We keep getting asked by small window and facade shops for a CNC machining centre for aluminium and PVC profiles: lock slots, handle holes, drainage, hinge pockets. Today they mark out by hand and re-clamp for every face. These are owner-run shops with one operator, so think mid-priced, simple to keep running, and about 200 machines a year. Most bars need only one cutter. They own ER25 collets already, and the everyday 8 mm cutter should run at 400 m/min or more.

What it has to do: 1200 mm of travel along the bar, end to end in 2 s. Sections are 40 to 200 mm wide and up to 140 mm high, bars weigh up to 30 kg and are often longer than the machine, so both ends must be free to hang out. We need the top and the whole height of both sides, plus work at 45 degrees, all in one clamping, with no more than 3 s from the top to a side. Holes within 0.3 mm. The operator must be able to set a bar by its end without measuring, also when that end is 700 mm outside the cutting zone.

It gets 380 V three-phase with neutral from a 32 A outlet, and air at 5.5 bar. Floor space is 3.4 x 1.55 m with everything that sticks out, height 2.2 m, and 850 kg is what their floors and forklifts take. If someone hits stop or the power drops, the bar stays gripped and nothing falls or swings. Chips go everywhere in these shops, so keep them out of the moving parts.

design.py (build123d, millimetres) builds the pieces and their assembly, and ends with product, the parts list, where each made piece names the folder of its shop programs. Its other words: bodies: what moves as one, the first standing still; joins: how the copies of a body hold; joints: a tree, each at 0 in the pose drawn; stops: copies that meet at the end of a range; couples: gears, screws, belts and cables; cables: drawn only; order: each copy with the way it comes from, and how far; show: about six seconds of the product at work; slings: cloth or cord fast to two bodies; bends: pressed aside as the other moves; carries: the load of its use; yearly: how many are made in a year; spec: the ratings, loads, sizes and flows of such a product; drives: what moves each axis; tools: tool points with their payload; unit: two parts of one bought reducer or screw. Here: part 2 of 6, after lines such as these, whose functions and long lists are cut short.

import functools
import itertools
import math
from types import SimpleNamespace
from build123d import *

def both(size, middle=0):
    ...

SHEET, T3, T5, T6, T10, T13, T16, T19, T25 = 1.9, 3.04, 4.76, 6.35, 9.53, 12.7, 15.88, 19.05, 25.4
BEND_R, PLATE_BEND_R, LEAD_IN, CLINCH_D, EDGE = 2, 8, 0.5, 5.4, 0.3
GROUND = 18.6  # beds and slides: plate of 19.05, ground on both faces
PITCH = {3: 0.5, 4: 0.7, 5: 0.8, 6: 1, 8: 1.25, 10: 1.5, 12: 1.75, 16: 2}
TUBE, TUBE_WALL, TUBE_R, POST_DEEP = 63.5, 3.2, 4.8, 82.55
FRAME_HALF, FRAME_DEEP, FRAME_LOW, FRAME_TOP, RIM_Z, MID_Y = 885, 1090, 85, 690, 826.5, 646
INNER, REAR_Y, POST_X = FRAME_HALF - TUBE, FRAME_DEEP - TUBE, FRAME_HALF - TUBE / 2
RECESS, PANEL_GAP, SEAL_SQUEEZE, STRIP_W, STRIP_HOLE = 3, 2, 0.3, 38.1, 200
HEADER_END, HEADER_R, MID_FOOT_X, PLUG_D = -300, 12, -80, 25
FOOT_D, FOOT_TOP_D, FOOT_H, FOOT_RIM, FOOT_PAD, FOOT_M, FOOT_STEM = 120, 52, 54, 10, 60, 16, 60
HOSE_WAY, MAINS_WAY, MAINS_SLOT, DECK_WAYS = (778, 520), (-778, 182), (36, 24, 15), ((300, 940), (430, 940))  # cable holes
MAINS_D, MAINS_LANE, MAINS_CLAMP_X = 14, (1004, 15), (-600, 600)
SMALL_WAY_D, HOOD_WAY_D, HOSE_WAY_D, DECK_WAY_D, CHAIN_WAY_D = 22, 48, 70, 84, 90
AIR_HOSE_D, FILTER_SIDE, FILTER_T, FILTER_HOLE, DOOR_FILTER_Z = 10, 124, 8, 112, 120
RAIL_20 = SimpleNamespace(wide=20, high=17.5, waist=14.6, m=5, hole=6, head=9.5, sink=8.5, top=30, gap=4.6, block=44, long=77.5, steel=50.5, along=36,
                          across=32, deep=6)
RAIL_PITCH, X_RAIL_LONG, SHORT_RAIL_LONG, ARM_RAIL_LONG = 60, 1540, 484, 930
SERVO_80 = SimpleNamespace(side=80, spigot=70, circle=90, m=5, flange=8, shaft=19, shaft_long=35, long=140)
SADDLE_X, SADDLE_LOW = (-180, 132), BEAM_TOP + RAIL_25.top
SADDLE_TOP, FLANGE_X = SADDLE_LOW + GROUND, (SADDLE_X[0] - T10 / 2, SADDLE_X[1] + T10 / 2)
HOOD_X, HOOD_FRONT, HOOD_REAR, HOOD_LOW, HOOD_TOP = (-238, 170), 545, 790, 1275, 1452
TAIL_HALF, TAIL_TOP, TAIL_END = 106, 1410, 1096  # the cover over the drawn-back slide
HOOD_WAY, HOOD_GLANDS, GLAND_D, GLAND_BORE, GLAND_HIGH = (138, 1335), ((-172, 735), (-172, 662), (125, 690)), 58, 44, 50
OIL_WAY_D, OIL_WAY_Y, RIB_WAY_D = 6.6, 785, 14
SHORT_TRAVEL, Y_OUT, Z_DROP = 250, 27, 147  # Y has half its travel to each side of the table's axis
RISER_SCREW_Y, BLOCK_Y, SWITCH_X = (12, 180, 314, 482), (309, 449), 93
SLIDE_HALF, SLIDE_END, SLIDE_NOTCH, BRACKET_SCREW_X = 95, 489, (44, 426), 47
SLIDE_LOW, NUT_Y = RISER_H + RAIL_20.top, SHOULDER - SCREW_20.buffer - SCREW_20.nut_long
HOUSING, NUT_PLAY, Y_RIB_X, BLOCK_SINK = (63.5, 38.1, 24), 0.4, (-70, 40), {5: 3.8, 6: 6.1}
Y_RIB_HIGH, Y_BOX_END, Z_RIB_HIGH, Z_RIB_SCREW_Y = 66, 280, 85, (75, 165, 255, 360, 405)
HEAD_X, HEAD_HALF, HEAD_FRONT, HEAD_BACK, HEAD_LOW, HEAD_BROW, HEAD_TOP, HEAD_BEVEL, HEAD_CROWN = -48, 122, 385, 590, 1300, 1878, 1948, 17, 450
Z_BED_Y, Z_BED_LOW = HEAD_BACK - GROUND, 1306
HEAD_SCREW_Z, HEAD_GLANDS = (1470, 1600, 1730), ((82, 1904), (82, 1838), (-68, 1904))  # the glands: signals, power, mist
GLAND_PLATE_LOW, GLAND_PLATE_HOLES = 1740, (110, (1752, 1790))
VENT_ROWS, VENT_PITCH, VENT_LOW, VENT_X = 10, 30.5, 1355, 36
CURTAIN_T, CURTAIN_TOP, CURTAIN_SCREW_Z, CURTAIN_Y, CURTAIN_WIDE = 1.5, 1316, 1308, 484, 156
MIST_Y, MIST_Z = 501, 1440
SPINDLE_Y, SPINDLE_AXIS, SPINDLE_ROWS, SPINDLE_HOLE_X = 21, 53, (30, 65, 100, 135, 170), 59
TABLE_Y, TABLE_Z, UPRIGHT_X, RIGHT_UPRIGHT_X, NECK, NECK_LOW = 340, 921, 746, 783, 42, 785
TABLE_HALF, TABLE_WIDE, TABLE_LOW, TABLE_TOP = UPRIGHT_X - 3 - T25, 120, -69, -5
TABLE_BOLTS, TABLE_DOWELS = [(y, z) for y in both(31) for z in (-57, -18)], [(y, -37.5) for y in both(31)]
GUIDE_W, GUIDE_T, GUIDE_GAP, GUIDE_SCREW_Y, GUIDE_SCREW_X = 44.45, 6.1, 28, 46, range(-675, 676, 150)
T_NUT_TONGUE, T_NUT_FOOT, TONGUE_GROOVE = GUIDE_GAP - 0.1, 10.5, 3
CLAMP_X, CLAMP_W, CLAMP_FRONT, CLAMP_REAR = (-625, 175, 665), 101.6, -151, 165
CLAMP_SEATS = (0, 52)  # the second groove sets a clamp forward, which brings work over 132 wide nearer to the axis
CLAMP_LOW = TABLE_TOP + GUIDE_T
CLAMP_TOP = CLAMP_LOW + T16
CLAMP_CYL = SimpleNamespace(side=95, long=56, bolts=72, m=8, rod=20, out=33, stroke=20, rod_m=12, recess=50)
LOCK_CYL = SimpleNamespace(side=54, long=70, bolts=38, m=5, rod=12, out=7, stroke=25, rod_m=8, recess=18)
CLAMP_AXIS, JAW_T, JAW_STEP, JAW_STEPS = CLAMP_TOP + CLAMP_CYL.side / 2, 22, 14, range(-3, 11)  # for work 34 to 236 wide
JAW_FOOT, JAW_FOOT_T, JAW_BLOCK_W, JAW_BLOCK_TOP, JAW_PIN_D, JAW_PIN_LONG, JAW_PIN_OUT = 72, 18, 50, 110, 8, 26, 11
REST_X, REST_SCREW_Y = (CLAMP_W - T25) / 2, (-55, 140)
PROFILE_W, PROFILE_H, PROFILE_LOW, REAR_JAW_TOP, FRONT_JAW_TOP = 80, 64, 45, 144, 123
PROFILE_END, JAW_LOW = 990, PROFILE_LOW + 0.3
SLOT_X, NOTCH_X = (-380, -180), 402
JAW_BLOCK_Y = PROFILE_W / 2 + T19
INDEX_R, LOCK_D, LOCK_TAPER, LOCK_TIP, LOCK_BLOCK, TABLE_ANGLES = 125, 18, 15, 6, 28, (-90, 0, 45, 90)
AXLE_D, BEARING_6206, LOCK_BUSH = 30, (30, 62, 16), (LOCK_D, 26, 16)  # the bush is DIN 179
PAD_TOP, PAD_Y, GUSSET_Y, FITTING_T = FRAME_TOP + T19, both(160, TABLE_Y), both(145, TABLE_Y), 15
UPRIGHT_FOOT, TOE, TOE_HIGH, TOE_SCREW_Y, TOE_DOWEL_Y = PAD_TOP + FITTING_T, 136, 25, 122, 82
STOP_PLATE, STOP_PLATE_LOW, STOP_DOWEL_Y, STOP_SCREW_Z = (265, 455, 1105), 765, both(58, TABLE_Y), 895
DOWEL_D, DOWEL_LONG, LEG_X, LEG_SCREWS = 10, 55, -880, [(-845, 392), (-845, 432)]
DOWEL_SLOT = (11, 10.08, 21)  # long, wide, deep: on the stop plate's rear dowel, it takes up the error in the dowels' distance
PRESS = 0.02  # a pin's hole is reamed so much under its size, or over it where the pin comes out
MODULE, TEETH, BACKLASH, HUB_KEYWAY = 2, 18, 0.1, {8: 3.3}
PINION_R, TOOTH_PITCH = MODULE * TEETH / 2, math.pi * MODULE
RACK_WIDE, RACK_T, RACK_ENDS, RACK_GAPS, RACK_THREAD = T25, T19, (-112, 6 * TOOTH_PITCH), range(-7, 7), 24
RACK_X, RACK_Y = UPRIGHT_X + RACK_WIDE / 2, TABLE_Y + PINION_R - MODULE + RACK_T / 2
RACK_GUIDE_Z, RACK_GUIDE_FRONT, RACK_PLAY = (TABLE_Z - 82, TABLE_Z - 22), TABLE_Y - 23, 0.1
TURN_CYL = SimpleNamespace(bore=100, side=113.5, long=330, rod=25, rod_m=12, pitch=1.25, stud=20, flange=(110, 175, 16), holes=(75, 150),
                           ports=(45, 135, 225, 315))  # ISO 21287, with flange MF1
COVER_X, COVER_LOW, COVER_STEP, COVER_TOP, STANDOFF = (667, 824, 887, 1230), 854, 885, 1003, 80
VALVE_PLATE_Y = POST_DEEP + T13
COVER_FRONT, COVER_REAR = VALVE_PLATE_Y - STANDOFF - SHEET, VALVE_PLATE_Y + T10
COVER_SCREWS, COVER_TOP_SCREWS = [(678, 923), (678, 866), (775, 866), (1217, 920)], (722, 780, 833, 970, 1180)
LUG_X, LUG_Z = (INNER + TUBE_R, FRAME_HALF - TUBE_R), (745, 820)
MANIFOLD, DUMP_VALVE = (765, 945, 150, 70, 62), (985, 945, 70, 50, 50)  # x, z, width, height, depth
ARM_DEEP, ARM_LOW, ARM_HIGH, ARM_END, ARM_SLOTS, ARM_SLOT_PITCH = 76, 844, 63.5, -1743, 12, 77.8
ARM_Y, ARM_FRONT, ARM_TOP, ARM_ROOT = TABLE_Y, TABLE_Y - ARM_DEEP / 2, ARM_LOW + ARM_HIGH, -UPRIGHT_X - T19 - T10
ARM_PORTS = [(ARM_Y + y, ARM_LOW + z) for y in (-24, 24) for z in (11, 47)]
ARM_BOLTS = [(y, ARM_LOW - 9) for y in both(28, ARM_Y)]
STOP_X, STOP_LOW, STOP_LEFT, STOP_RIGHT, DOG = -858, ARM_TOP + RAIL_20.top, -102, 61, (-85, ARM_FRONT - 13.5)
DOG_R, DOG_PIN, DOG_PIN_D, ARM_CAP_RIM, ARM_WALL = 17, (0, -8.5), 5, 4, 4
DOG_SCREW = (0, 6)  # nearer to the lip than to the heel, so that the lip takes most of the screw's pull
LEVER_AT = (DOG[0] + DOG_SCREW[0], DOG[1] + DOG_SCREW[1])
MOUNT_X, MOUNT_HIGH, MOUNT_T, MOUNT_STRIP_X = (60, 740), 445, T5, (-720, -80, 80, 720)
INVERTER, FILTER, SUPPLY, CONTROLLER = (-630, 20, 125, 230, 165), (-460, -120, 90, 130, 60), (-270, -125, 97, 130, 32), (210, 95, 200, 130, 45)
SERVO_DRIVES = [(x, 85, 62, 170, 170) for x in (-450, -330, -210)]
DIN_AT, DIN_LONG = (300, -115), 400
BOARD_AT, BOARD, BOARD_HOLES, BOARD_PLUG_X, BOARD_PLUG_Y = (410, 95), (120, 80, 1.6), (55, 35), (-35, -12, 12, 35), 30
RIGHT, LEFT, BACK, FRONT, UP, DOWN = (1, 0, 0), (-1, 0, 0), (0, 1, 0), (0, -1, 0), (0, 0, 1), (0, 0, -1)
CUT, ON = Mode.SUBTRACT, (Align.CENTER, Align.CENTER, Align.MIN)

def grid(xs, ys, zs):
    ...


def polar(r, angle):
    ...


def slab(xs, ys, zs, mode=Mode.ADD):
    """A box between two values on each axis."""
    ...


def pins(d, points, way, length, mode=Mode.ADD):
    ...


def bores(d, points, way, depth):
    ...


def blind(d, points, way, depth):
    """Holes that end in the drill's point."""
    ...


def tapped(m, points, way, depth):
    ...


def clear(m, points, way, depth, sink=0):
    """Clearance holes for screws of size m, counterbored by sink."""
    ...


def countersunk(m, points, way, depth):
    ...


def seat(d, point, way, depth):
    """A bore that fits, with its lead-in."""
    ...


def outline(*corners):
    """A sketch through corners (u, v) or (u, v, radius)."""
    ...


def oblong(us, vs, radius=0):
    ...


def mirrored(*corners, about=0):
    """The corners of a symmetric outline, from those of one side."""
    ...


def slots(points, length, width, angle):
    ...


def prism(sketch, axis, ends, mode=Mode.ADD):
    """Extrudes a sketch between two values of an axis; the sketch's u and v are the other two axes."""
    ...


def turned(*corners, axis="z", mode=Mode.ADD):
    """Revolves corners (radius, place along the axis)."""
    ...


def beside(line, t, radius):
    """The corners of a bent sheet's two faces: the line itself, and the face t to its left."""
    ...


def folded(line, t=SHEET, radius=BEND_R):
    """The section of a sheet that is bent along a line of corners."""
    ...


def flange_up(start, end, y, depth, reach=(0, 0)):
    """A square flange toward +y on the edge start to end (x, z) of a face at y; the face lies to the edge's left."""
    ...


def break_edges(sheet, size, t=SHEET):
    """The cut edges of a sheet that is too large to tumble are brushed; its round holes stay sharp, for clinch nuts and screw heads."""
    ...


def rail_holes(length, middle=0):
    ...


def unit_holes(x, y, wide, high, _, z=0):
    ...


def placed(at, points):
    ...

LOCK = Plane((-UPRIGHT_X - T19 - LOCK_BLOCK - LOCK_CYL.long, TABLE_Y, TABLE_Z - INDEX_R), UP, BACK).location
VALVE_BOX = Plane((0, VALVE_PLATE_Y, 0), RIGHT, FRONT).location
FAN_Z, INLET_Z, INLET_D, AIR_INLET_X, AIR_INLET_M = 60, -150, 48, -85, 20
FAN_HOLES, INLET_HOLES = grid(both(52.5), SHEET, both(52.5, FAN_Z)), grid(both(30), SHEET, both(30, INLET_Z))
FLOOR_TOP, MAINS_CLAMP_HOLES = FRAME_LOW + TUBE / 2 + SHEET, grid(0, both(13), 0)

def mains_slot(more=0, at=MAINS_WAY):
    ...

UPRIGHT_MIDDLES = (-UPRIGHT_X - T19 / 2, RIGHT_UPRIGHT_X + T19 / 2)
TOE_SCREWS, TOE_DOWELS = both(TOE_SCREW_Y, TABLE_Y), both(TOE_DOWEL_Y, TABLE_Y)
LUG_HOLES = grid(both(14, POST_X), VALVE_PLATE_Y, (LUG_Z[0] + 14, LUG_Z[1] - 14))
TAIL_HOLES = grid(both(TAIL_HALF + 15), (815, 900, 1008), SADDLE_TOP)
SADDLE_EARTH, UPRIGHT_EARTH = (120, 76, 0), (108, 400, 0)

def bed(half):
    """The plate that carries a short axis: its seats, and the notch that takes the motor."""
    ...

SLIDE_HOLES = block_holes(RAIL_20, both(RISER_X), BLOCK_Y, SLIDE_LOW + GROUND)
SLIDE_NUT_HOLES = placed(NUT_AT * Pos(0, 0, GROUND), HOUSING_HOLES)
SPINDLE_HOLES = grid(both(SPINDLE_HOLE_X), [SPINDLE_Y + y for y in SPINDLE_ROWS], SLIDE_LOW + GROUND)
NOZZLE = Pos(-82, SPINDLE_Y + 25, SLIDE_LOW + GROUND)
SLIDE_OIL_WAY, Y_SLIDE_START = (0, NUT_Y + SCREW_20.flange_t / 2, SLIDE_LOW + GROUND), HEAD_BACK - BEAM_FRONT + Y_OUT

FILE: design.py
def slide(start):
    """The plate that rides on a short axis, forked round the motor."""
    half, root = SLIDE_NOTCH
    with BuildPart() as plate:
        prism(outline(*mirrored((SLIDE_HALF, start), (SLIDE_HALF, SLIDE_END, 5), (half, SLIDE_END), (half, root, 5))), "z",
              (SLIDE_LOW, SLIDE_LOW + GROUND))
        clear(RAIL_20.m, SLIDE_HOLES, DOWN, GROUND, BLOCK_SINK[RAIL_20.m])
        clear(6, SLIDE_NUT_HOLES, DOWN, GROUND)
        bores(OIL_WAY_D, [SLIDE_OIL_WAY], DOWN, GROUND)
    return plate.part


def make_y_slide():
    edge = HEAD_X + HEAD_HALF
    with BuildPart() as plate:  # its nose is no wider than the head, and runs out through the hood
        add(slide(Y_SLIDE_START))
        prism(outline((edge, 0), (SLIDE_HALF, 0), (SLIDE_HALF, SHORT_TRAVEL), (edge, SHORT_TRAVEL - 20)), "z", (SLIDE_LOW, SLIDE_LOW + GROUND), CUT)
    return plate.part


def make_y_rib():
    top, start, end = SLIDE_LOW + GROUND, Y_SLIDE_START, SLIDE_NOTCH[1] - 10
    with BuildPart() as rib:
        prism(outline((start + 8, top), (end, top), (end, top + 12), (BLOCK_Y[0], top + Y_RIB_HIGH), (start + 45, top + Y_RIB_HIGH),
                      (start + 25, top + 84), (start, top + 84), (start, top + 8)), "x", both(T10 / 2))
        bores(RIB_WAY_D, [(-T10 / 2, SLIDE_OIL_WAY[1], top + 22)], RIGHT, T10)
    return rib.part


def make_y_lid():
    top = SLIDE_LOW + GROUND + Y_RIB_HIGH - 4
    with BuildPart() as lid:  # it closes slide and ribs to a box, against twist
        slab((Y_RIB_X[0] + T10 / 2, Y_RIB_X[1] - T10 / 2), (Y_SLIDE_START, Y_BOX_END), (top - T6, top))
    return lid.part


HEAD_HOLES = grid(HEAD_HALF, HEAD_BACK - GROUND / 2, HEAD_SCREW_Z)
GLAND_PLATE_SCREWS = grid(both(GLAND_PLATE_HOLES[0]), HEAD_BACK, GLAND_PLATE_HOLES[1])
Z_RIB_HOLES = grid(0, Z_RIB_SCREW_Y, SLIDE_LOW + GROUND / 2)


def make_upright():
    with BuildPart() as upright:
        add(bed(HEAD_HALF))
        tapped(5, [UPRIGHT_EARTH] + [(x, z - Z_BED_LOW, 0) for x, _, z in GLAND_PLATE_SCREWS], DOWN, GROUND)
        for side in both(1):
            tapped(5, [(side * x, z - Z_BED_LOW, -GROUND / 2) for x, _, z in HEAD_HOLES], (-side, 0, 0), 14)
    return upright.part


def make_z_plate():
    with BuildPart() as plate:
        add(slide(SPINDLE_Y))
        tapped(8, SPINDLE_HOLES, DOWN, GROUND)
        tapped(4, placed(NOZZLE, grid(0, both(14), 0)), DOWN, GROUND)
        for side in both(1):
            tapped(6, placed(Pos(side * SLIDE_HALF, 0, 0), Z_RIB_HOLES), (-side, 0, 0), 15)
    return plate.part


def make_z_rib():
    low, high, start, end = SLIDE_LOW, SLIDE_LOW + Z_RIB_HIGH, Z_RIB_SCREW_Y[0] - 15, Z_RIB_SCREW_Y[-1] + 45
    with BuildPart() as rib:  # deepest at the lower carriages, where the cut bends the plate most
        prism(outline((start, low), (end, low), (end, low + GROUND), (BLOCK_Y[0] + 30, high), (BLOCK_Y[0] - 90, high), (start, low + GROUND)), "x",
              both(T10 / 2))
        clear(6, placed(Pos(-T10 / 2, 0, 0), Z_RIB_HOLES), RIGHT, T10)
    return rib.part


# ---- Hood and head cover

HOOD = [(HOOD_REAR, HOOD_LOW), (HOOD_REAR, HOOD_TOP), (HOOD_FRONT + 30, HOOD_TOP), (HOOD_FRONT, HOOD_TOP - 30), (HOOD_FRONT, HOOD_LOW + 22),
        (HOOD_FRONT + 22, HOOD_LOW)]
TAIL = mirrored((SADDLE_X[1] - 1, SADDLE_TOP + SHEET), (TAIL_HALF, SADDLE_TOP + SHEET), (TAIL_HALF, TAIL_TOP))
BROW = (HEAD_CROWN - HEAD_FRONT, HEAD_TOP - HEAD_BROW)
FACET_ALONG, FACET_ACROSS = Vector(0, *BROW), Vector(HEAD_BEVEL, HEAD_BEVEL, 0)
MIST_HOLES = grid(-HEAD_HALF - SHEET, MIST_Y, both(36, MIST_Z))
FRONT_CURTAIN_HOLES, SIDE_CURTAIN_HOLES = grid(both(94), 0, CURTAIN_SCREW_Z), grid(0, both(55), CURTAIN_SCREW_Z)
CABLE_CLIP_HOLES, HOOD_HOLES = grid(0, HEAD_FRONT, (1676, 1800, 1835)), grid(HOOD_X[1] - 10, HOOD_FRONT, (1333, 1365, 1397))


def make_hood(edge=EDGE):
    with BuildPart() as hood:
        prism(folded(HOOD), "x", HOOD_X)
        slab(both(HEAD_HALF + 8, HEAD_X), (HOOD_FRONT - 1, HEAD_BACK + Y_OUT + 4), (HOOD_LOW - 1, HOOD_TOP + 1), CUT)
        slab(both(TAIL_HALF - SHEET), both(5, HOOD_REAR), (HOOD_LOW, TAIL_TOP - 5), CUT)
        bores(GLAND_BORE + 6, [(*p, HOOD_TOP) for p in HOOD_GLANDS], DOWN, SHEET)
        bores(HOOD_WAY_D, [(HOOD_WAY[0], HOOD_REAR, HOOD_WAY[1])], FRONT, SHEET)
        bores(CLINCH_D, HOOD_HOLES, BACK, SHEET)
        break_edges(hood, edge)
    return hood.part


def make_hood_cheek():
    with BuildPart() as cheek:
        inside = beside(HOOD, SHEET, BEND_R)[1]
        prism(outline(*inside[:-1], inside[-1], (inside[-1][0] + 2, HOOD_LOW)), "x", both(SHEET / 2))
    return cheek.part


def make_tail_cover(edge=EDGE):
    with BuildPart() as cover:
        prism(folded(TAIL), "y", (HOOD_REAR, TAIL_END))
        clear(5, TAIL_HOLES, UP, SHEET)
        break_edges(cover, edge)
    return cover.part


def make_tail_end():
    half, inside = SERVO_80.side / 2 + 4, TAIL_HALF - SHEET
    with BuildPart() as end:
        prism(outline(*mirrored((half, SADDLE_TOP + 72, 4), (half, SADDLE_TOP + 28), (inside, SADDLE_TOP + 28), (inside, TAIL_TOP - SHEET, BEND_R))),
              "y", (TAIL_END - SHEET, TAIL_END))
    return end.part


def make_head_cover(edge=EDGE):
    half, corner = HEAD_HALF + SHEET, HEAD_FRONT + HEAD_BEVEL
    with BuildPart() as cover:
        prism(folded([(-half, HEAD_BACK), (-half, corner), (HEAD_BEVEL - half, HEAD_FRONT), (half - HEAD_BEVEL, HEAD_FRONT), (half, corner),
                      (half, HEAD_BACK)]), "z", (HEAD_LOW, HEAD_TOP))
        prism(outline((HEAD_FRONT - 1, HEAD_BROW), (corner + 2, HEAD_BROW), (corner + 2, HEAD_BROW + 2), (corner + BROW[0], HEAD_TOP),
                      (HEAD_FRONT - 1, HEAD_TOP)), "x", both(half), CUT)
        for side in both(1):
            prism(slots([(side * VENT_X, VENT_LOW + k * VENT_PITCH) for k in range(VENT_ROWS)], 45, 6, side * 42), "y", both(3, HEAD_FRONT), CUT)
            clear(5, [(side * x, y, z) for x, y, z in HEAD_HOLES], (side, 0, 0), SHEET)
            bores(CLINCH_D, placed(Pos(side * HEAD_HALF, CURTAIN_Y, 0), SIDE_CURTAIN_HOLES), (side, 0, 0), SHEET)
        prism(slots([(508, 1795), (486, 1782), (464, 1769)], 62, 6, 112), "x", both(half), CUT)
        prism(slots([(y, z) for y in both(15, 482) for z in (1540, 1580, 1620, 1660)], 24, 5, 90), "x", both(half), CUT)
        bores(CLINCH_D, placed(Pos(0, HEAD_FRONT, 0), FRONT_CURTAIN_HOLES), BACK, SHEET)
        clear(4, CABLE_CLIP_HOLES, BACK, SHEET)
        bores(CLINCH_D, MIST_HOLES, RIGHT, SHEET)
        bores(11, [(-half, MIST_Y, MIST_Z + z) for z in both(14)], RIGHT, SHEET)
        break_edges(cover, edge)
    return cover.part


def head_facet():
    """The flange that closes the right corner between the brow and the bevel."""
    along, long = FACET_ALONG.normalized(), FACET_ALONG.length
    ridge = Plane((HEAD_HALF + SHEET - HEAD_BEVEL, HEAD_FRONT, HEAD_BROW), RIGHT, along)
    across = FACET_ACROSS - along * FACET_ACROSS.dot(along)
    way, lean = (across.dot(ridge.x_dir), across.dot(ridge.y_dir)), FACET_ACROSS.dot(along) / across.length
    face, edge = Plane(ridge.origin, along, along.cross(across)), across.length - 1.65
    with BuildPart() as facet:
        extrude(folded([(-3, 0), (0, 0), tuple(0.12 * v for v in way)]).moved(ridge.location * Pos(0, 0, 4)), amount=long - 8, dir=along)
        extrude(outline(*[(u + lean * v, v) for u, v in ((2.6, 2), (long - 2.6, 2), (long - 2.6, edge), (2.6, edge))]).moved(face.location),
                amount=SHEET, dir=face.z_dir)
    return facet.part


def make_head_cap():
    toe, narrow = Vector(BROW).normalized() * 1.4, HEAD_HALF + SHEET - HEAD_BEVEL
    notch = [(narrow - 2.5, HEAD_FRONT), (narrow - 2.5, HEAD_CROWN + 2), (narrow + 2, HEAD_CROWN + 2), (narrow + HEAD_BEVEL, HEAD_CROWN + HEAD_BEVEL),
             (narrow + HEAD_BEVEL, HEAD_FRONT)]
    with BuildPart() as cap:
        prism(folded([(HEAD_BACK, HEAD_TOP), (HEAD_CROWN, HEAD_TOP), (HEAD_FRONT + toe.X, HEAD_BROW + toe.Y)]), "x", both(HEAD_HALF))
        for side in both(1):
            prism(outline(*[(side * x, y) for x, y in notch]), "z", (HEAD_BROW - 5, HEAD_TOP), CUT)
        add(head_facet())
        mirror(head_facet(), Plane.YZ)
    return cap.part


def make_gland_plate():
    with BuildPart() as plate:  # it stays on the upright with the conduits when the cover is lifted off
        prism(oblong(both(HEAD_HALF + SHEET), (GLAND_PLATE_LOW, HEAD_TOP), 2), "y", (HEAD_BACK, HEAD_BACK + T3))
        bores(GLAND_BORE + 6, [(x, HEAD_BACK, z) for x, z in HEAD_GLANDS], BACK, T3)
        clear(5, GLAND_PLATE_SCREWS, BACK, T3)
    return plate.part


def make_cable_rail():
    with BuildPart() as rail:  # the spindle's cable is tied to it
        prism(oblong(both(10), (CABLE_CLIP_HOLES[0][2] - 12, CABLE_CLIP_HOLES[-1][2] + 12), 3), "y", (HEAD_FRONT + SHEET, HEAD_FRONT + SHEET + T5))
        tapped(4, CABLE_CLIP_HOLES, BACK, SHEET + T5)
    return rail.part


def make_side_curtain():
    with BuildPart() as curtain:
        prism(folded([(0, CURTAIN_TOP), (0, HEAD_LOW - 6), (21, 1078), (45, 1050)], CURTAIN_T, 30), "y", both(CURTAIN_WIDE / 2))
        for k in (-1, 0, 1):
            slab((-5, 60), both(2, CURTAIN_WIDE * k / 4), (1000, 1275), CUT)
        clear(4, SIDE_CURTAIN_HOLES, RIGHT, CURTAIN_T)
    return curtain.part


def make_front_curtain():
    with BuildPart() as curtain:
        prism(oblong(both(HEAD_HALF - HEAD_BEVEL), (1070, CURTAIN_TOP), 3), "y", (-CURTAIN_T, 0))
        prism(slots(grid((-75, -45, 45, 75), 1130, 0), 290, 4, 90), "y", both(CURTAIN_T), CUT)
        clear(4, FRONT_CURTAIN_HOLES, FRONT, CURTAIN_T)
    return curtain.part


# ---- Table and clamps

GUIDE_Y = GUIDE_GAP / 2 + GUIDE_W / 2
T_NUT_HOLES = grid(both(REST_X), 0, CLAMP_TOP)
REST_HOLES = grid(0, REST_SCREW_Y, PROFILE_LOW)
CYLINDER_PLATE_Y = CLAMP_FRONT + CLAMP_CYL.long
PLATE_FOOT_HOLES = grid(both(16), CYLINDER_PLATE_Y + T16 / 2, CLAMP_LOW)
JAW_BLOCK_HOLES = grid(both(15), PROFILE_W / 2 - 3 * JAW_STEP, CLAMP_TOP)
JAW_PIN_HOLES = grid(0, both(JAW_STEP, JAW_BLOCK_HOLES[0][1]), CLAMP_TOP)
REAR_JAW_HOLES = grid(both(15), PROFILE_W / 2, JAW_BLOCK_TOP - 25)
TABLE_DOWEL_DEEP = JAW_PIN_LONG - JAW_PIN_OUT


def cylinder_holes(c, y, z=0):
    return grid(both(c.bolts / 2), y, both(c.bolts / 2, z))


def make_table_beam():
    half = TABLE_WIDE / 2
    grooves = [(half + u, z + v) for z in (-56, -38, -20) for u, v in ((0, 0), (-2, 0), (-2, 3), (0, 3))]
    with BuildPart() as beam:
        prism(outline(*mirrored((half, TABLE_LOW), *grooves, (half, TABLE_TOP), (20, TABLE_TOP), (20, TABLE_TOP - 11))), "x", both(TABLE_HALF))
        for ys, top in (((-22, 22), 19), ((-53, -39), 14), ((39, 53), 14)):
            prism(oblong(ys, (TABLE_LOW + 7, TABLE_TOP - top)), "x", both(TABLE_HALF), CUT)
        tapped(6, grid(GUIDE_SCREW_X, both(GUIDE_SCREW_Y), TABLE_TOP), DOWN, 14)
        for side in both(1):
            tapped(8, [(side * TABLE_HALF, *p) for p in TABLE_BOLTS], (-side, 0, 0), 24)
            blind(JAW_PIN_D - PRESS, [(side * TABLE_HALF, *p) for p in TABLE_DOWELS], (-side, 0, 0), TABLE_DOWEL_DEEP + 1)
    return beam.part


def make_clamp_guide():
    with BuildPart() as guide:
        slab(both(TABLE_HALF - 2), both(GUIDE_W / 2, GUIDE_Y), (TABLE_TOP, CLAMP_LOW))
        countersunk(6, grid(GUIDE_SCREW_X, GUIDE_SCREW_Y, CLAMP_LOW), DOWN, GUIDE_T)
    return guide.part


def make_t_nut():
    low = TABLE_TOP - T_NUT_FOOT
    with BuildPart() as nut:  # its tongue keys the clamp to the slot between the guides
        prism(outline(*mirrored((T19, low), (T19, TABLE_TOP), (T_NUT_TONGUE / 2, TABLE_TOP), (T_NUT_TONGUE / 2, low + T19))), "x", both(CLAMP_W / 2))
        tapped(10, T_NUT_HOLES, DOWN, 40)
    return nut.part


def in_steps(points):
    """The holes for every place of the rear jaw."""
    return sorted({(x, y + k * JAW_STEP, z) for x, y, z in points for k in JAW_STEPS})


def make_clamp_base():
    with BuildPart() as base:
        slab(both(CLAMP_W / 2), (CLAMP_FRONT, CLAMP_REAR), (CLAMP_LOW, CLAMP_TOP))
        for y in CLAMP_SEATS:
            slab(both(CLAMP_W / 2), both(GUIDE_GAP / 2, y), (CLAMP_LOW, CLAMP_LOW + TONGUE_GROOVE), CUT)
        clear(10, grid(both(REST_X), CLAMP_SEATS, CLAMP_TOP), DOWN, T16)
        clear(8, PLATE_FOOT_HOLES, UP, T16)
        tapped(6, grid(both(REST_X), REST_SCREW_Y, CLAMP_TOP), DOWN, T16)
        tapped(8, in_steps(JAW_BLOCK_HOLES), DOWN, T16)
        bores(JAW_PIN_D + PRESS, in_steps(JAW_PIN_HOLES), DOWN, T16)
    return base.part


def make_profile_rest():
    high = PROFILE_LOW - CLAMP_TOP
    with BuildPart() as rest:  # two run the length of each clamp, and both jaws ride over them
        slab(both(T25 / 2), (CYLINDER_PLATE_Y + T16 + 0.5, CLAMP_REAR), (CLAMP_TOP, PROFILE_LOW))
        clear(10, grid(0, CLAMP_SEATS, PROFILE_LOW), DOWN, high, 12.5)
        clear(6, REST_HOLES, DOWN, high, 7)
    return rest.part


def make_cylinder_plate():
    with BuildPart() as plate:
        slab(both(95.25 / 2), (CYLINDER_PLATE_Y, CYLINDER_PLATE_Y + T16), (CLAMP_TOP, CLAMP_TOP + CLAMP_CYL.side))
        bores(CLAMP_CYL.rod + 4, [(0, CYLINDER_PLATE_Y, CLAMP_AXIS)], BACK, T16)
        tapped(CLAMP_CYL.m, cylinder_holes(CLAMP_CYL, CYLINDER_PLATE_Y, CLAMP_AXIS), BACK, T16)
        tapped(8, [(x, y, CLAMP_TOP) for x, y, _ in PLATE_FOOT_HOLES], UP, 20)
    return plate.part


def make_front_jaw():
    with BuildPart() as jaw:
        prism(oblong(both(50), (JAW_LOW, FRONT_JAW_TOP), 4), "y", (-PROFILE_W / 2 - JAW_T, -PROFILE_W / 2))
        clear(CLAMP_CYL.rod_m, [(0, -PROFILE_W / 2, CLAMP_AXIS)], FRONT, JAW_T, 13)
    return jaw.part


def make_rear_jaw():
    with BuildPart() as jaw:
        prism(oblong(both(48), (JAW_LOW, REAR_JAW_TOP), 4), "y", (PROFILE_W / 2, JAW_BLOCK_Y))
        clear(8, REAR_JAW_HOLES, BACK, T19, 9)
    return jaw.part


def make_jaw_block():
    toe, heel, foot = PROFILE_W / 2 - JAW_FOOT, JAW_BLOCK_Y + T25, CLAMP_TOP + JAW_FOOT_T
    with BuildPart() as block:  # its foot lies under the work, between the rests
        prism(outline((toe, CLAMP_TOP), (heel, CLAMP_TOP), (heel, JAW_BLOCK_TOP, 6), (JAW_BLOCK_Y, JAW_BLOCK_TOP), (JAW_BLOCK_Y, foot, 10),
                      (toe, foot)), "x", both(JAW_BLOCK_W / 2))
        clear(8, JAW_BLOCK_HOLES, UP, JAW_FOOT_T)
        bores(JAW_PIN_D - PRESS, JAW_PIN_HOLES, UP, JAW_FOOT_T)
        tapped(8, [(x, JAW_BLOCK_Y, z) for x, _, z in REAR_JAW_HOLES], BACK, T25)
    return block.part


def keyway(d, wide, axis, ends):
    """A hub's keyway, on the side of the sketch's u."""
    prism(oblong((0, d / 2 + HUB_KEYWAY[wide]), both(wide / 2)), axis, ends, CUT)


def table_end(plan, side):
    """A plate on an end of the table: two dowels centre and clock it."""
    face, way = side * T25, (-side, 0, 0)
    with BuildPart() as plate:
        prism(plan, "x", (0, face))
        seat(AXLE_D, (face, 0, 0), way, T25)
        clear(8, [(face, *p) for p in TABLE_BOLTS], way, T25, 9)
        bores(JAW_PIN_D + PRESS, [(face, *p) for p in TABLE_DOWELS], way, T25)
    return plate.part


def flange_blank():
    return table_end(outline(*mirrored((TABLE_WIDE / 2, TABLE_LOW, 10), (TABLE_WIDE / 2, TABLE_TOP), (22, 32, 10))), 1)


def make_table_flange():
    with BuildPart() as flange:
        add(flange_blank())
        keyway(AXLE_D, 8, "x", (0, T25))
    return flange.part


INDEX_HOLES = [(-T25, *polar(INDEX_R, -90 - angle)) for angle in TABLE_ANGLES]

def make_index_plate():
    rim = INDEX_R + LOCK_BUSH[1] / 2 + 8
    with BuildSketch() as plan:
        Circle(rim)
        add(outline(*mirrored((rim + 5, rim + 5), (rim + 5, 21), (45, 21, 12), (25, 34))), mode=CUT)
    with BuildPart() as plate:
        add(table_end(plan.sketch, -1))
        for hole in INDEX_HOLES:
            bearing_seat(LOCK_BUSH, hole, RIGHT, T25)
    return plate.part


def axle(collar_r, collar):
    """The section of an axle, from inside its flange to the far side of its bearing; the collar's first face is at 0."""
    c, seat_r, journal, end = LEAD_IN, AXLE_D / 2 + 0.02, AXLE_D / 2 + 0.005, collar + BEARING_6206[2]  # s6 and k5
    return [(0, -24), (seat_r - c, -24), (seat_r, -24 + c), (seat_r, 0), (collar_r, 0), (collar_r, collar), (journal, collar), (journal, end - c),
            (AXLE_D / 2 - c, end), (0, end)]


def make_stub_axle():
    with BuildPart() as stub:
        turned(*axle(19, UPRIGHT_X - AXLE_X), axis="x")
    return stub.part


AXLE_X, KEY_LONG, KEY_DEEP = TABLE_HALF + T25, 18, {8: 4}  # DIN 6885
AXLE_KEY, PINION_WIDE = Pos(-12, AXLE_D / 2 - KEY_DEEP[8], 0) * Rot(-90, 0, 0), RIGHT_UPRIGHT_X - AXLE_X


def pinion_teeth():
    base, root, tip = PINION_R * math.cos(math.radians(20)), PINION_R - 1.25 * MODULE, PINION_R + MODULE

    def involute(r):
        angle = math.acos(min(base / r, 1))
        return math.tan(angle) - angle

    radii = [base + (tip - base) * k / 4 for k in range(5)]
    half = [math.degrees((TOOTH_PITCH / 2 - BACKLASH) / 2 / PINION_R + involute(PINION_R) - involute(r)) for r in radii]
    with BuildSketch() as teeth:
        with BuildLine():
            for turn in (360 * k / TEETH for k in range(TEETH)):
                for side in both(1):
                    Line(polar(root, turn + side * half[0]), polar(base, turn + side * half[0]))
                    Spline(*[polar(r, turn + side * a) for r, a in zip(radii, half)])
                RadiusArc(polar(tip, turn - half[-1]), polar(tip, turn + half[-1]), -tip)
                RadiusArc(polar(root, turn + half[0]), polar(root, turn + 360 / TEETH - half[0]), -root)
        make_face()
    return teeth.sketch


def make_drive_axle():
    with BuildPart() as shaft:  # its collar is the pinion
        turned(*axle(PINION_R - 1.4 * MODULE, PINION_WIDE), axis="x")
        prism(pinion_teeth(), "x", (0, PINION_WIDE))
        extrude(slots([(0, 0)], KEY_LONG, 8, 0).moved(AXLE_KEY), amount=8, dir=BACK, mode=CUT)
    return shaft.part


def bearing_seat(bearing, point, way, through):
    _, d, wide = bearing
    seat(d - PRESS, point, way, wide)  # M7
    bores(d - 6, [point], way, through)


def neck(half, low):
    """The outline that the work rolls round: a bar with a round top on the table's axis."""
    with BuildSketch() as plan:
        add(oblong(both(half, TABLE_Y), (low, TABLE_Z)))
        with Locations((TABLE_Y, TABLE_Z)):
            Circle(half)
    return plan.sketch


def upright(middle, inward):
    """It stands on a ground foot, which two screws hold and two dowels locate."""
    toe, shoulder, xs = UPRIGHT_FOOT + TOE_HIGH, TABLE_Y - STOP_PLATE[0], both(T19 / 2, middle)
    with BuildPart() as plate:
        prism(outline(*mirrored((TOE, UPRIGHT_FOOT), (TOE, toe, 4), (shoulder, toe), (shoulder, STOP_PLATE_LOW), about=TABLE_Y)), "x", xs)
        prism(neck(NECK, STOP_PLATE_LOW), "x", xs)
        bearing_seat(BEARING_6206, (middle + inward * T19 / 2, TABLE_Y, TABLE_Z), (-inward, 0, 0), T19)
        clear(10, grid(middle, TOE_SCREWS, UPRIGHT_FOOT), UP, TOE_HIGH)
        bores(DOWEL_D - PRESS, grid(middle, TOE_DOWELS, UPRIGHT_FOOT), UP, TOE_HIGH)
    return plate.part


LOCK_HOLES = [(-UPRIGHT_X - T19, y, z) for _, y, z in placed(LOCK, cylinder_holes(LOCK_CYL, 0))]
STOP_DOWEL_OUT = NECK_LOW - STOP_PLATE_LOW
STOP_HOLE_AT, STOP_SLOT_AT = grid(UPRIGHT_MIDDLES[0], STOP_DOWEL_Y, STOP_PLATE_LOW)
STOP_SCREW_AT = (UPRIGHT_MIDDLES[0], STOP_PLATE[0], STOP_SCREW_Z)


def make_left_upright():
    with BuildPart() as plate:
        add(upright(UPRIGHT_MIDDLES[0], 1))
        bearing_seat(LOCK_BUSH, (-UPRIGHT_X, TABLE_Y, TABLE_Z - INDEX_R), LEFT, T19)
        tapped(LOCK_CYL.m, LOCK_HOLES, RIGHT, T19)
        tapped(8, [(-UPRIGHT_X, *p) for p in ARM_BOLTS], LEFT, T19)
        bores(DOWEL_D - PRESS, grid(UPRIGHT_MIDDLES[0], STOP_DOWEL_Y, UPRIGHT_FOOT), UP, STOP_PLATE_LOW - UPRIGHT_FOOT)
    return plate.part


def make_stop_plate():
    (front, rear, top), xs = STOP_PLATE, both(T19 / 2, UPRIGHT_MIDDLES[0])
    heel = 2 * TABLE_Y - front
    with BuildPart() as plate:  # it straddles the upright, and lifts off its dowels for work that reaches over the arm
        prism(outline((front, STOP_PLATE_LOW), (heel, STOP_PLATE_LOW), (heel, 790), (rear, 835), (rear, top, 10), (front, top, 10)), "x", xs)
        prism(neck(NECK + 0.5, STOP_PLATE_LOW), "x", xs, CUT)
        blind(DOWEL_D + PRESS, [STOP_HOLE_AT], UP, STOP_DOWEL_OUT + 4)
        prism(slots([STOP_SLOT_AT[:2]], *DOWEL_SLOT[:2], 90), "z", (STOP_PLATE_LOW, STOP_PLATE_LOW + DOWEL_SLOT[2]), CUT)
        tapped(6, [STOP_SCREW_AT], BACK, TABLE_Y - front)
        tapped(6, grid(-UPRIGHT_X, both(70, (front + rear) / 2), 1008), LEFT, T19)
        tapped(4, [(-UPRIGHT_X, rear - 14, top - 12)], LEFT, T19)
    return plate.part


def make_lock_block():
    with BuildPart() as block:
        prism(oblong(both(LOCK_CYL.side / 2), both(LOCK_CYL.side / 2), 5), "y", (LOCK_CYL.long, LOCK_CYL.long + LOCK_BLOCK))
        bores(LOCK_D + 1, [(0, LOCK_CYL.long, 0)], BACK, LOCK_BLOCK)
        clear(LOCK_CYL.m, cylinder_holes(LOCK_CYL, LOCK_CYL.long), BACK, LOCK_BLOCK)
    return block.part


LOCK_PIN_R, LOCK_PIN_LONG = LOCK_D / 2 - 0.005, LOCK_BLOCK + T19 + 1 - LOCK_CYL.out


def make_lock_pin(stock=0):
    r, long = LOCK_PIN_R + stock, LOCK_PIN_LONG
    with BuildPart() as pin:  # its taper finds a bush that stands 3 degrees aside
        turned((0, -10), (3.3, -10), (4, -9.3), (4, -2.5), (3, -2.5), (3, 0), (r, 0), (r, long - LOCK_TAPER), (LOCK_TIP / 2 + stock, long), (0, long),
               axis="y")
    return pin.part


# ---- Turning drive and valve covers

RACK_GUIDE_HOLES = grid(RIGHT_UPRIGHT_X, TABLE_Y, (RACK_GUIDE_Z[0] + 11, RACK_GUIDE_Z[1] - 19))
GUARD_HOLES = grid(both(9, (UPRIGHT_X + RIGHT_UPRIGHT_X) / 2), RACK_GUIDE_FRONT, RACK_GUIDE_Z[1] - 10)
COVER_BEND = BEND_R + SHEET


def make_right_upright():
    with BuildPart() as plate:
        add(upright(UPRIGHT_MIDDLES[1], -1))
        clear(10, RACK_GUIDE_HOLES, RIGHT, T19)
    return plate.part


def make_rack_guide():
    with BuildPart() as guide:  # its screws' play sets the mesh
        slab((UPRIGHT_X, RIGHT_UPRIGHT_X), (RACK_GUIDE_FRONT, TABLE_Y + NECK), RACK_GUIDE_Z)
        slab(both(RACK_WIDE / 2 + RACK_PLAY, RACK_X), both(RACK_T / 2 + RACK_PLAY, RACK_Y), RACK_GUIDE_Z, CUT)
        tapped(10, RACK_GUIDE_HOLES, LEFT, 22)
        tapped(4, GUARD_HOLES, BACK, 10)
    return guide.part


def make_pinion_guard():
    top = TABLE_Z + PINION_R + MODULE + 3
    with BuildPart() as guard:
        prism(folded([(RACK_GUIDE_FRONT, RACK_GUIDE_Z[1] - 20), (RACK_GUIDE_FRONT, top), (RACK_Y - RACK_T / 2 - 1.5, top)]), "x",
              (UPRIGHT_X - 1, RIGHT_UPRIGHT_X - 0.5))
        clear(4, GUARD_HOLES, FRONT, SHEET)
    return guard.part


def make_rack():
    lean, line = math.tan(math.radians(20)), MODULE - RACK_T / 2
    gap = mirrored((TOOTH_PITCH / 4 + BACKLASH / 2 + 1.5 * MODULE * lean, line - 1.5 * MODULE),
                   (TOOTH_PITCH / 4 + BACKLASH / 2 - 1.25 * MODULE * lean, line + 1.25 * MODULE))
    with BuildPart() as rack:
        slab(RACK_ENDS, both(RACK_WIDE / 2), both(RACK_T / 2))
        with BuildSketch(Plane.XZ):
            with Locations(*[(k * TOOTH_PITCH, 0) for k in RACK_GAPS]):
                add(outline(*gap))
        extrude(amount=RACK_WIDE, both=True, mode=CUT)
        tapped(TURN_CYL.rod_m, [(RACK_ENDS[0], 0, 0)], RIGHT, RACK_THREAD)
    return rack.part


VALVE_HOLES = placed(VALVE_BOX, unit_holes(*MANIFOLD) + unit_holes(*DUMP_VALVE))


def make_valve_plate(edge=EDGE):
    left, knee, step, right = COVER_X
    top, stem = COVER_TOP - SHEET, left + 21
    with BuildPart() as plate:  # its stem comes down to the right front post
        prism(outline((left + 3, COVER_LOW + 3), (stem, COVER_LOW + 3), (stem, LUG_Z[1] - 5, 6), (INNER, LUG_Z[1] - 5, 6), (INNER, LUG_Z[0], 6),
                      (FRAME_HALF, LUG_Z[0], 6), (FRAME_HALF, COVER_STEP + 3), (right - 3, COVER_STEP + 3), (right - 3, top), (left + 3, top)), "y",
              (VALVE_PLATE_Y, COVER_REAR))
        clear(8, LUG_HOLES, BACK, T10)
        tapped(4, [(x, VALVE_PLATE_Y, z) for x, z in COVER_SCREWS] + VALVE_HOLES, BACK, T10)
        tapped(4, grid(COVER_TOP_SCREWS, VALVE_PLATE_Y + T10 / 2, top), DOWN, 9)
        break_edges(plate, edge, T10)
    return plate.part


def valve_cover(corners, flanged, vents, edge):
    """A front with square flanges on the listed edges, each to its own y; the corners are those of its flat face."""
    low, high = min(x for x, _ in corners), max(x for x, _ in corners)
    with BuildPart() as cover:
        prism(outline(*corners), "y", (COVER_FRONT, COVER_FRONT + SHEET))
        for k, (rear, *reach) in flanged.items():
            flange_up(corners[k], corners[(k + 1) % len(corners)], COVER_FRONT, rear - COVER_FRONT, reach)
        prism(vents, "y", both(SHEET, COVER_FRONT), CUT)
        clear(4, [(x, COVER_FRONT, z) for x, z in COVER_SCREWS if low < x < high], BACK, SHEET)
        clear(4, grid([x for x in COVER_TOP_SCREWS if low < x < high], VALVE_PLATE_Y + T10 / 2, COVER_TOP), DOWN, SHEET)
        break_edges(cover, edge)
    return cover.part


def make_manifold_cover(edge=EDGE):
    (left, knee, step, _), b = COVER_X, COVER_BEND  # the hoses leave behind its short lower flange
    corners = [(left + b, COVER_LOW + b), (knee - 7, COVER_LOW + b), (knee - 2, COVER_LOW + b + 1), (step - 4, COVER_STEP + b),
               (step - 0.5, COVER_STEP + b), (step - 0.5, COVER_TOP - b), (left + b, COVER_TOP - b)]
    return valve_cover(corners, {0: (TUBE, 1.5, 1.5), 2: (VALVE_PLATE_Y - 0.5, 1.5, 0), 5: (COVER_REAR, 0, 1.5), 6: (COVER_REAR, 1.5, 1.5)},
                       slots([(x, 906) for x in (707, 729, 751, 797, 819, 841)], 62, 7, 50), edge)


def make_exhaust_cover(edge=EDGE):
    (_, _, step, right), b = COVER_X, COVER_BEND
    corners = [(step + 0.5, COVER_STEP + b), (right - b, COVER_STEP + b), (right - b, COVER_TOP - b), (step + 0.5, COVER_TOP - b)]
    return valve_cover(corners, {2: (COVER_REAR, 1.5, 0), 1: (COVER_REAR, 1.5, 1.5), 0: (TUBE, -3, 1.5)},
                       slots([(1049 + 28.5 * k, 955) for k in range(5)], 36, 7, 45), edge)


# ---- Stop arm

ARM_RAIL_X = (ARM_END + ARM_ROOT) / 2
ARM_SLOT, ARM_SLOT_AT = (32, 8, 38), [(ARM_END + 67 + k * ARM_SLOT_PITCH, ARM_LOW + 29.5) for k in range(ARM_SLOTS)]
ARM_GROOVE, ARM_EDGE_HOLE = (ARM_TOP - 13, ARM_TOP - 7), (ARM_ROOT + T10 / 2, ARM_Y - NECK, ARM_LOW + 30)
STOP_TOP = STOP_LOW + T16
STOP_BLOCK_HOLES = grid(both(RAIL_20.along / 2), both(RAIL_20.across / 2, ARM_Y), STOP_TOP)
STOP_CYLINDER_HOLES = grid((-54, -14), both(34, ARM_Y), STOP_TOP)
WIPER_HOLES = grid(both(50), both(17, ARM_Y), STOP_TOP)
READER_HOLES = grid(both(41, -5), DOG[1] - 14, STOP_LOW + T16 / 2)
SCALE_Y, SCALE_T = both(5, ARM_FRONT + 6), 1.8


def make_stop_arm():
    half = ARM_DEEP / 2
    grooves = [(half + u, z) for zs, deep in (((ARM_LOW + 7, ARM_LOW + 10), 1.5), (ARM_GROOVE, 4.5))
               for u, z in ((0, zs[0]), (-deep, zs[0]), (-deep, zs[1]), (0, zs[1]))]
    with BuildPart() as arm:
        prism(outline(*mirrored((half, ARM_LOW), *grooves, (half, ARM_TOP), about=ARM_Y)), "x", (ARM_END, ARM_ROOT))
        prism(outline(*mirrored((17, ARM_LOW + 5), (17, ARM_LOW + 18), (half - ARM_WALL, ARM_LOW + 18), (half - ARM_WALL, ARM_LOW + 41),
                                (17, ARM_LOW + 41), (17, ARM_TOP - 10), about=ARM_Y)),
              "x", (ARM_END, ARM_ROOT), CUT)
        prism(slots(ARM_SLOT_AT, *ARM_SLOT), "y", (ARM_FRONT, ARM_FRONT + 8), CUT)
        tapped(RAIL_20.m, grid(rail_holes(ARM_RAIL_LONG, ARM_RAIL_X), ARM_Y, ARM_TOP), DOWN, 10)
        for x, way in ((ARM_END, RIGHT), (ARM_ROOT, LEFT)):
            tapped(6, [(x, *p) for p in ARM_PORTS], way, 20)
    return arm.part


def make_arm_cap():
    with BuildPart() as cap:
        prism(oblong(both(ARM_DEEP / 2 + ARM_CAP_RIM, ARM_Y), (ARM_LOW - ARM_CAP_RIM, ARM_TOP + 18), 5), "x", (ARM_END - T19, ARM_END))
        clear(6, [(ARM_END - T19, *p) for p in ARM_PORTS], RIGHT, T19, 7)
    return cap.part


def make_arm_flange():
    with BuildPart() as flange:
        prism(neck(NECK, ARM_LOW - 20), "x", (ARM_ROOT, ARM_ROOT + T10))
        countersunk(6, [(ARM_ROOT + T10, *p) for p in ARM_PORTS], LEFT, T10)
        clear(8, [(ARM_ROOT, *p) for p in ARM_BOLTS], RIGHT, T10)
        tapped(5, [ARM_EDGE_HOLE], BACK, 12)
    return flange.part


def make_arm_leg():
    rear, heel = ARM_FRONT + ARM_DEEP, LEG_SCREWS[1][1] + 14
    with BuildPart() as leg:
        prism(folded([(LEG_X, ARM_LOW), (LEG_X, PAD_TOP), (LEG_X + 55, PAD_TOP)], T6, PLATE_BEND_R + 2), "y", (ARM_FRONT, heel))
        prism(outline((rear, ARM_LOW), (rear, NECK_LOW, 10), (heel, NECK_LOW - 20), (heel, ARM_LOW)), "x", both(10, LEG_X), CUT)
        clear(8, [(*p, PAD_TOP) for p in LEG_SCREWS], UP, T6)
        clear(6, grid(LEG_X, rear - 18, (740, 780, 820)), RIGHT, T6)
    return leg.part


def make_stop_carriage():
    with BuildPart() as carriage:
        prism(oblong((STOP_LEFT, STOP_RIGHT), (DOG[1] - 14, ARM_FRONT + ARM_DEEP + 6), 5), "z", (STOP_LOW, STOP_TOP))
        clear(RAIL_20.m, STOP_BLOCK_HOLES, DOWN, T16, 5.2)
        tapped(5, STOP_CYLINDER_HOLES, DOWN, T16)
        tapped(4, WIPER_HOLES, DOWN, T16)
        tapped(4, READER_HOLES, BACK, 12)
        clear(8, [(*LEVER_AT, STOP_TOP)], DOWN, T16)
        bores(DOG_PIN_D + 0.2, [(DOG[0] + DOG_PIN[0], DOG[1] + DOG_PIN[1], STOP_LOW)], UP, 5)
    return carriage.part


def make_rail_wiper():
    with BuildPart() as wiper:
        prism(outline(*mirrored((RAIL_20.wide / 2 + 0.4, ARM_TOP + RAIL_20.high + 0.4), (RAIL_20.wide / 2 + 0.4, ARM_TOP + 8), (40, ARM_TOP + 8, 2),
                                (40, STOP_LOW), about=ARM_Y)), "x", both(9))
        clear(4, grid(0, both(17, ARM_Y), STOP_LOW), DOWN, 30)
    return wiper.part


def make_lock_dog():
    low, lip, top = ARM_GROOVE[1] - 4.5, ARM_GROOVE[1], STOP_LOW - 1
    with BuildPart() as dog:  # its lip is drawn up into the arm's groove
        turned((0, low), (DOG_R - 0.5, low), (DOG_R, low + 0.5), (DOG_R, lip), (13, lip), (13, top - 0.5), (12.5, top), (0, top))
        tapped(8, [(*DOG_SCREW, top)], DOWN, 22)
        blind(DOG_PIN_D - PRESS, [(*DOG_PIN, top)], DOWN, 10)  # a pin is its heel, and keeps it from turning
    return dog.part


# ---- Cabinet

DIN_HOLES = grid(both(DIN_LONG / 2 - 10, DIN_AT[0]), DIN_AT[1], 0)
EARTH_HIGH = 14
BOARD_POSTS = grid(both(BOARD_HOLES[0], BOARD_AT[0]), both(BOARD_HOLES[1], BOARD_AT[1]), 0)
MOUNT_HOLES = grid(MOUNT_STRIP_X, both(STRIP_HOLE), 0)
UNIT_HOLES = [p for unit in (INVERTER, FILTER, SUPPLY, CONTROLLER, *SERVO_DRIVES) for p in unit_holes(*unit)]
EARTH_STUD = (-630, -160, 0)


def mounting_plate(side):
    def own(holes):
        return [p for p in holes if p[0] * side > 0]

    with BuildPart() as plate:
        prism(oblong(sorted(side * x for x in MOUNT_X), both(MOUNT_HIGH / 2), 5), "z", (-MOUNT_T, 0))
        clear(5, own(MOUNT_HOLES), DOWN, MOUNT_T)
        tapped(4, own(UNIT_HOLES + DIN_HOLES), DOWN, MOUNT_T)
        tapped(*((3, BOARD_POSTS) if side > 0 else (5, [EARTH_STUD])), DOWN, MOUNT_T)
    return plate.part


def make_power_plate():
    return mounting_plate(-1)


def make_control_plate():
    return mounting_plate(1)


def make_output_board():
    with BuildPart() as board:
        slab(both(BOARD[0] / 2), both(BOARD[1] / 2), (0, BOARD[2]))
        bores(3.2, grid(both(BOARD_HOLES[0]), both(BOARD_HOLES[1]), 0), UP, BOARD[2])
    return board.part


def make_profile():
    half, top = PROFILE_W / 2, PROFILE_LOW + PROFILE_H
    steps = [(half + u, z) for low in (PROFILE_LOW + 7, top - 12) for u, z in ((0, low), (-2, low), (-2, low + 4), (0, low + 4))]
    with BuildPart() as profile:  # the work: a window profile
        prism(outline(*mirrored((half, PROFILE_LOW), *steps, (half, top), (24, top), (24, top - 3), (18, top - 3), (18, top))), "x",
              (1 - UPRIGHT_X, PROFILE_END))
        for ys in ((4 - half, -1), (1, half - 4)):
            prism(oblong(ys, (PROFILE_LOW + 2, top - 5)), "x", (-UPRIGHT_X, PROFILE_END), CUT)
        prism(slots([(sum(SLOT_X) / 2, 0)], SLOT_X[1] - SLOT_X[0] + 9, 9, 0), "z", (top - 10, top), CUT)
        prism(outline(*mirrored((52, PROFILE_LOW), (22, PROFILE_LOW + 24), about=NOTCH_X)), "y", (-half, 10 - half), CUT)
    return profile.part


# ---- Bought: fasteners

CAP_HEAD = {3: (5.5, 2.5), 4: (7, 3), 5: (8.5, 4), 6: (10, 5), 8: (13, 6), 10: (16, 8), 12: (18, 10)}
BUTTON_HEAD = {3: (5.7, 1.65, 2), 4: (7.6, 2.2, 2.5), 5: (9.5, 2.75, 3), 6: (10.5, 3.3, 4)}


def hexagon(across, axis, ends, mode=Mode.ADD):
    prism(outline(*[polar(across / math.sqrt(3), 60 * k) for k in range(6)]), axis, ends, mode)


@functools.cache
def make_screw(name):
    standard, size = name.split()
    m, long = map(int, size[1:].split("x"))
    shank = [(0, -long), (0.38 * m, -long), (m / 2, 0.12 * m - long)]
    with BuildPart() as screw:
        if standard == "ISO4762":
            (d, key), top = CAP_HEAD[m], m
            turned(*shank, (m / 2, 0), (d / 2, 0), (d / 2, 0.9 * m), (0.45 * d, m), (0, m))
        elif standard == "ISO7380":
            d, top, key = BUTTON_HEAD[m]
            turned(*shank, (m / 2, 0), (d / 2, 0), (d / 2, 0.15 * top), (0.45 * d, 0.4 * top), (0.33 * d, 0.8 * top), (0.2 * d, top), (0, top))
        else:
            top, key = 0, BUTTON_HEAD[m][2]
            turned(*shank, (m / 2, -0.62 * m), (1.12 * m, 0), (0, 0))
        hexagon(key, "z", (top - 0.55 * (top or 0.6 * m), top), CUT)
    return screw.part


def make_clinch_nut():
    with BuildPart() as nut:
        turned((2, -0.9), (CLINCH_D / 2, -0.9), (CLINCH_D / 2, 0), (3.95, 0), (3.95, 2), (2, 2))
    return nut.part


def make_nut(m, across, high):
    with BuildPart() as nut:
        hexagon(across, "z", (0, high))
        turned((0, 0), (across / 2, 0), (0.58 * across, 0.046 * across), (0.58 * across, high - 0.046 * across), (across / 2, high), (0, high),
               mode=Mode.INTERSECT)
        tapped(m, [(0, 0, 0)], UP, high)
    return nut.part


def make_rod(d, ends, bevel=0.6):
    with BuildPart() as rod:
        low, high = ends
        turned((0, low), (d / 2 - bevel, low), (d / 2, low + bevel), (d / 2, high - bevel), (d / 2 - bevel, high), (0, high))
    return rod.part


def make_standoff(m, across, long, stud):
    relief, core = 1.5 * PITCH[m], m / 2 - 0.65 * PITCH[m]
    with BuildPart() as standoff:
        turned((0, 0), (0.51 * across, 0), (0.59 * across, 0.08 * across), (0.59 * across, long - 0.08 * across), (0.51 * across, long), (0, long))
        with BuildSketch():
            RegularPolygon(across / 2, 6, major_radius=False, rotation=30)
        extrude(amount=long, mode=Mode.INTERSECT)
        turned((0, 0), (core, 0), (core, -relief), (m / 2, -relief), (m / 2, 0.6 * PITCH[m] - stud), (m / 2 - 0.6 * PITCH[m], -stud), (0, -stud))
        tapped(m, [(0, 0, long)], DOWN, 2 * m)
    return standoff.part


def make_key(wide, high):
    with BuildPart() as key:
        prism(slots([(0, 0)], KEY_LONG - 0.05, wide - 0.02, 0), "z", (0, high))
    return key.part


def make_ring(bore, d, long, start=0, axis="y"):
    with BuildPart() as ring:
        turned((bore / 2, start), (d / 2, start), (d / 2, start + long), (bore / 2, start + long), axis=axis)
    return ring.part


def make_lock_bush():
    bore, d, long = LOCK_BUSH
    with BuildPart() as bush:
        turned((bore / 2 + 1, 0), (d / 2, 0), (d / 2, long - 1), (d / 2 - 0.3, long), (bore / 2, long), (bore / 2, 2))
    return bush.part


def make_outer_ring(bearing):
    bore, d, wide = bearing
    return make_ring(bore + 0.32 * (d - bore) + 0.1, d, wide, axis="z")  # with its balls and seals


def make_inner_ring(bearing):
    bore, d, wide = bearing
    return make_ring(bore, bore + 0.32 * (d - bore), wide, axis="z")


def make_foot():
    stem = [(FOOT_M / 2, FOOT_H), (FOOT_M / 2, FOOT_H + FOOT_STEM - 1.5), (FOOT_M / 2 - 1.5, FOOT_H + FOOT_STEM), (0, FOOT_H + FOOT_STEM)]
    with BuildPart() as foot:
        turned((0, 34), (FOOT_TOP_D / 2, 34), (FOOT_D / 2 - 10, 0), (FOOT_D / 2 - 1, 0), (FOOT_D / 2, 1), (FOOT_D / 2, FOOT_RIM, 4),
               (FOOT_TOP_D / 2, FOOT_H, 4), *stem)
    return foot.part


def make_hole_plug():
    with BuildPart() as plug:
        r = PLUG_D / 2
        turned((0, 3), (13, 3), (16, 0), (r, 0), (r, -T3), (r + 0.4, -T3 - 0.4), (r - 0.4, -8), (r - 1.2, -8), (r - 1.2, 0), (0, 0))
    return plug.part


def make_grommet(hole, wall):
    r = hole / 2
    with BuildPart() as grommet:
        turned((r - 2, 2), (r + 3, 2), (r + 3, 0), (r, 0), (r, -wall), (r + 0.8, -wall), (r - 0.5, -wall - 2.5), (r - 2, -wall - 2.5))
    return grommet.part


def pierce(at, reach):
    """A tight hole for each cable that passes square through a membrane at this place."""
    for lead in CABLES:
        points = placed(at.inverse(), [p for _, p, _ in lead["through"]])
        for a, b in zip(points, points[1:]):
            if a[2] * b[2] < 0 and math.dist(a[:2], b[:2]) < 0.1 and math.hypot(*a[:2]) < reach:
                bores(lead["d"], [(*a[:2], -5)], UP, 10)


def make_cable_entry(hole, wall, at):
    with BuildPart() as entry:  # a grommet that a membrane closes
        add(make_grommet(hole, wall))
        pins(hole - 3, [(0, 0, 0)], UP, 2)
        pierce(at, hole / 2)
    return entry.part


def make_slot_grommet():
    with BuildPart() as grommet:
        for more, zs in ((3, (0, 2)), (0, (-SHEET, 0)), (0.8, (-SHEET - 1.5, -SHEET))):
            prism(mains_slot(more, (0, 0)), "z", zs)
        prism(mains_slot(-2, (0, 0)), "z", (-SHEET - 2, 0), CUT)
        pierce(SLOT_GROMMETS[1], MAINS_SLOT[0])
    return grommet.part


def filter_frame():
    """A louvred frame that holds a filter mat."""
    with BuildPart() as frame:
        prism(oblong(both(FILTER_SIDE / 2), both(FILTER_SIDE / 2), 6), "y", (SHEET, SHEET + FILTER_T))
        prism(slots([(0, 11 * k) for k in range(-4, 5)], 88, 7, 0), "y", (SHEET, SHEET + FILTER_T), CUT)
        slab(both(48), (SHEET, SHEET + FILTER_T - 2), both(50), CUT)
    return frame.part


def make_filter_mat():
    with BuildPart() as mat:
        slab(both(48), (SHEET, SHEET + FILTER_T - 2), both(50))
    return mat.part


def make_fan_filter():
    with BuildPart() as frame:
        add(filter_frame())
        clear(4, placed(Pos(0, 0, -FAN_Z), FAN_HOLES), BACK, FILTER_T)
    return frame.part


def make_door_filter():
    half = FILTER_HOLE / 2
    with BuildPart() as frame:
        add(filter_frame())
        for side in both(1):  # the tabs that snap into the door
            prism(outline(*[(side * x, y) for x, y in ((half - 1.2, SHEET), (half, SHEET), (half, 0), (half + 0.4, -0.4), (half - 0.4, -7),
                                                       (half - 1.2, -7))]), "z", both(half))
    return frame.part


def make_mains_clamp():
    with BuildPart() as clamp:
        prism(outline(*mirrored((18, 0), (18, MAINS_LANE[1]), (9, MAINS_LANE[1]), (9, MAINS_LANE[1] + 11, 6))), "x", both(7))
        bores(MAINS_D, [(-7, 0, MAINS_LANE[1])], RIGHT, 14)
        clear(4, MAINS_CLAMP_HOLES, UP, MAINS_LANE[1])
    return clamp.part


def make_earth_stud(thread):
    with BuildPart() as stud:  # with its toothed washer, two ring lugs and nuts
        if thread:
            pins(5, [(0, 0, 0)], DOWN, thread)
        turned((0, 0), (5, 0), (5, 1), (2.5, 1), (2.5, 5), (5, 5), (5, 7), (2.5, 7), (2.5, EARTH_HIGH), (0, EARTH_HIGH))
        for z in (1, 7):
            hexagon(8, "z", (z, z + 4))
    return stud.part


# ---- Bought: guides, screws and motors


def rail_section(rail, play=0):
    w, n, h = rail.wide / 2 + play, rail.waist / 2 + play, rail.high
    return outline(*mirrored((w, -play), (w, 0.45 * h), (n, 0.58 * h), (n, 0.68 * h), (w, 0.8 * h), (w, 0.95 * h + play), (w - 0.05 * h, h + play)))


def make_rail(rail, length):
    holes = grid(0, rail_holes(length), rail.high)
    with BuildPart() as bar:
        prism(rail_section(rail), "y", both(length / 2))
        bores(rail.hole, holes, DOWN, rail.high)
        bores(rail.head, holes, DOWN, rail.sink)
    return bar.part
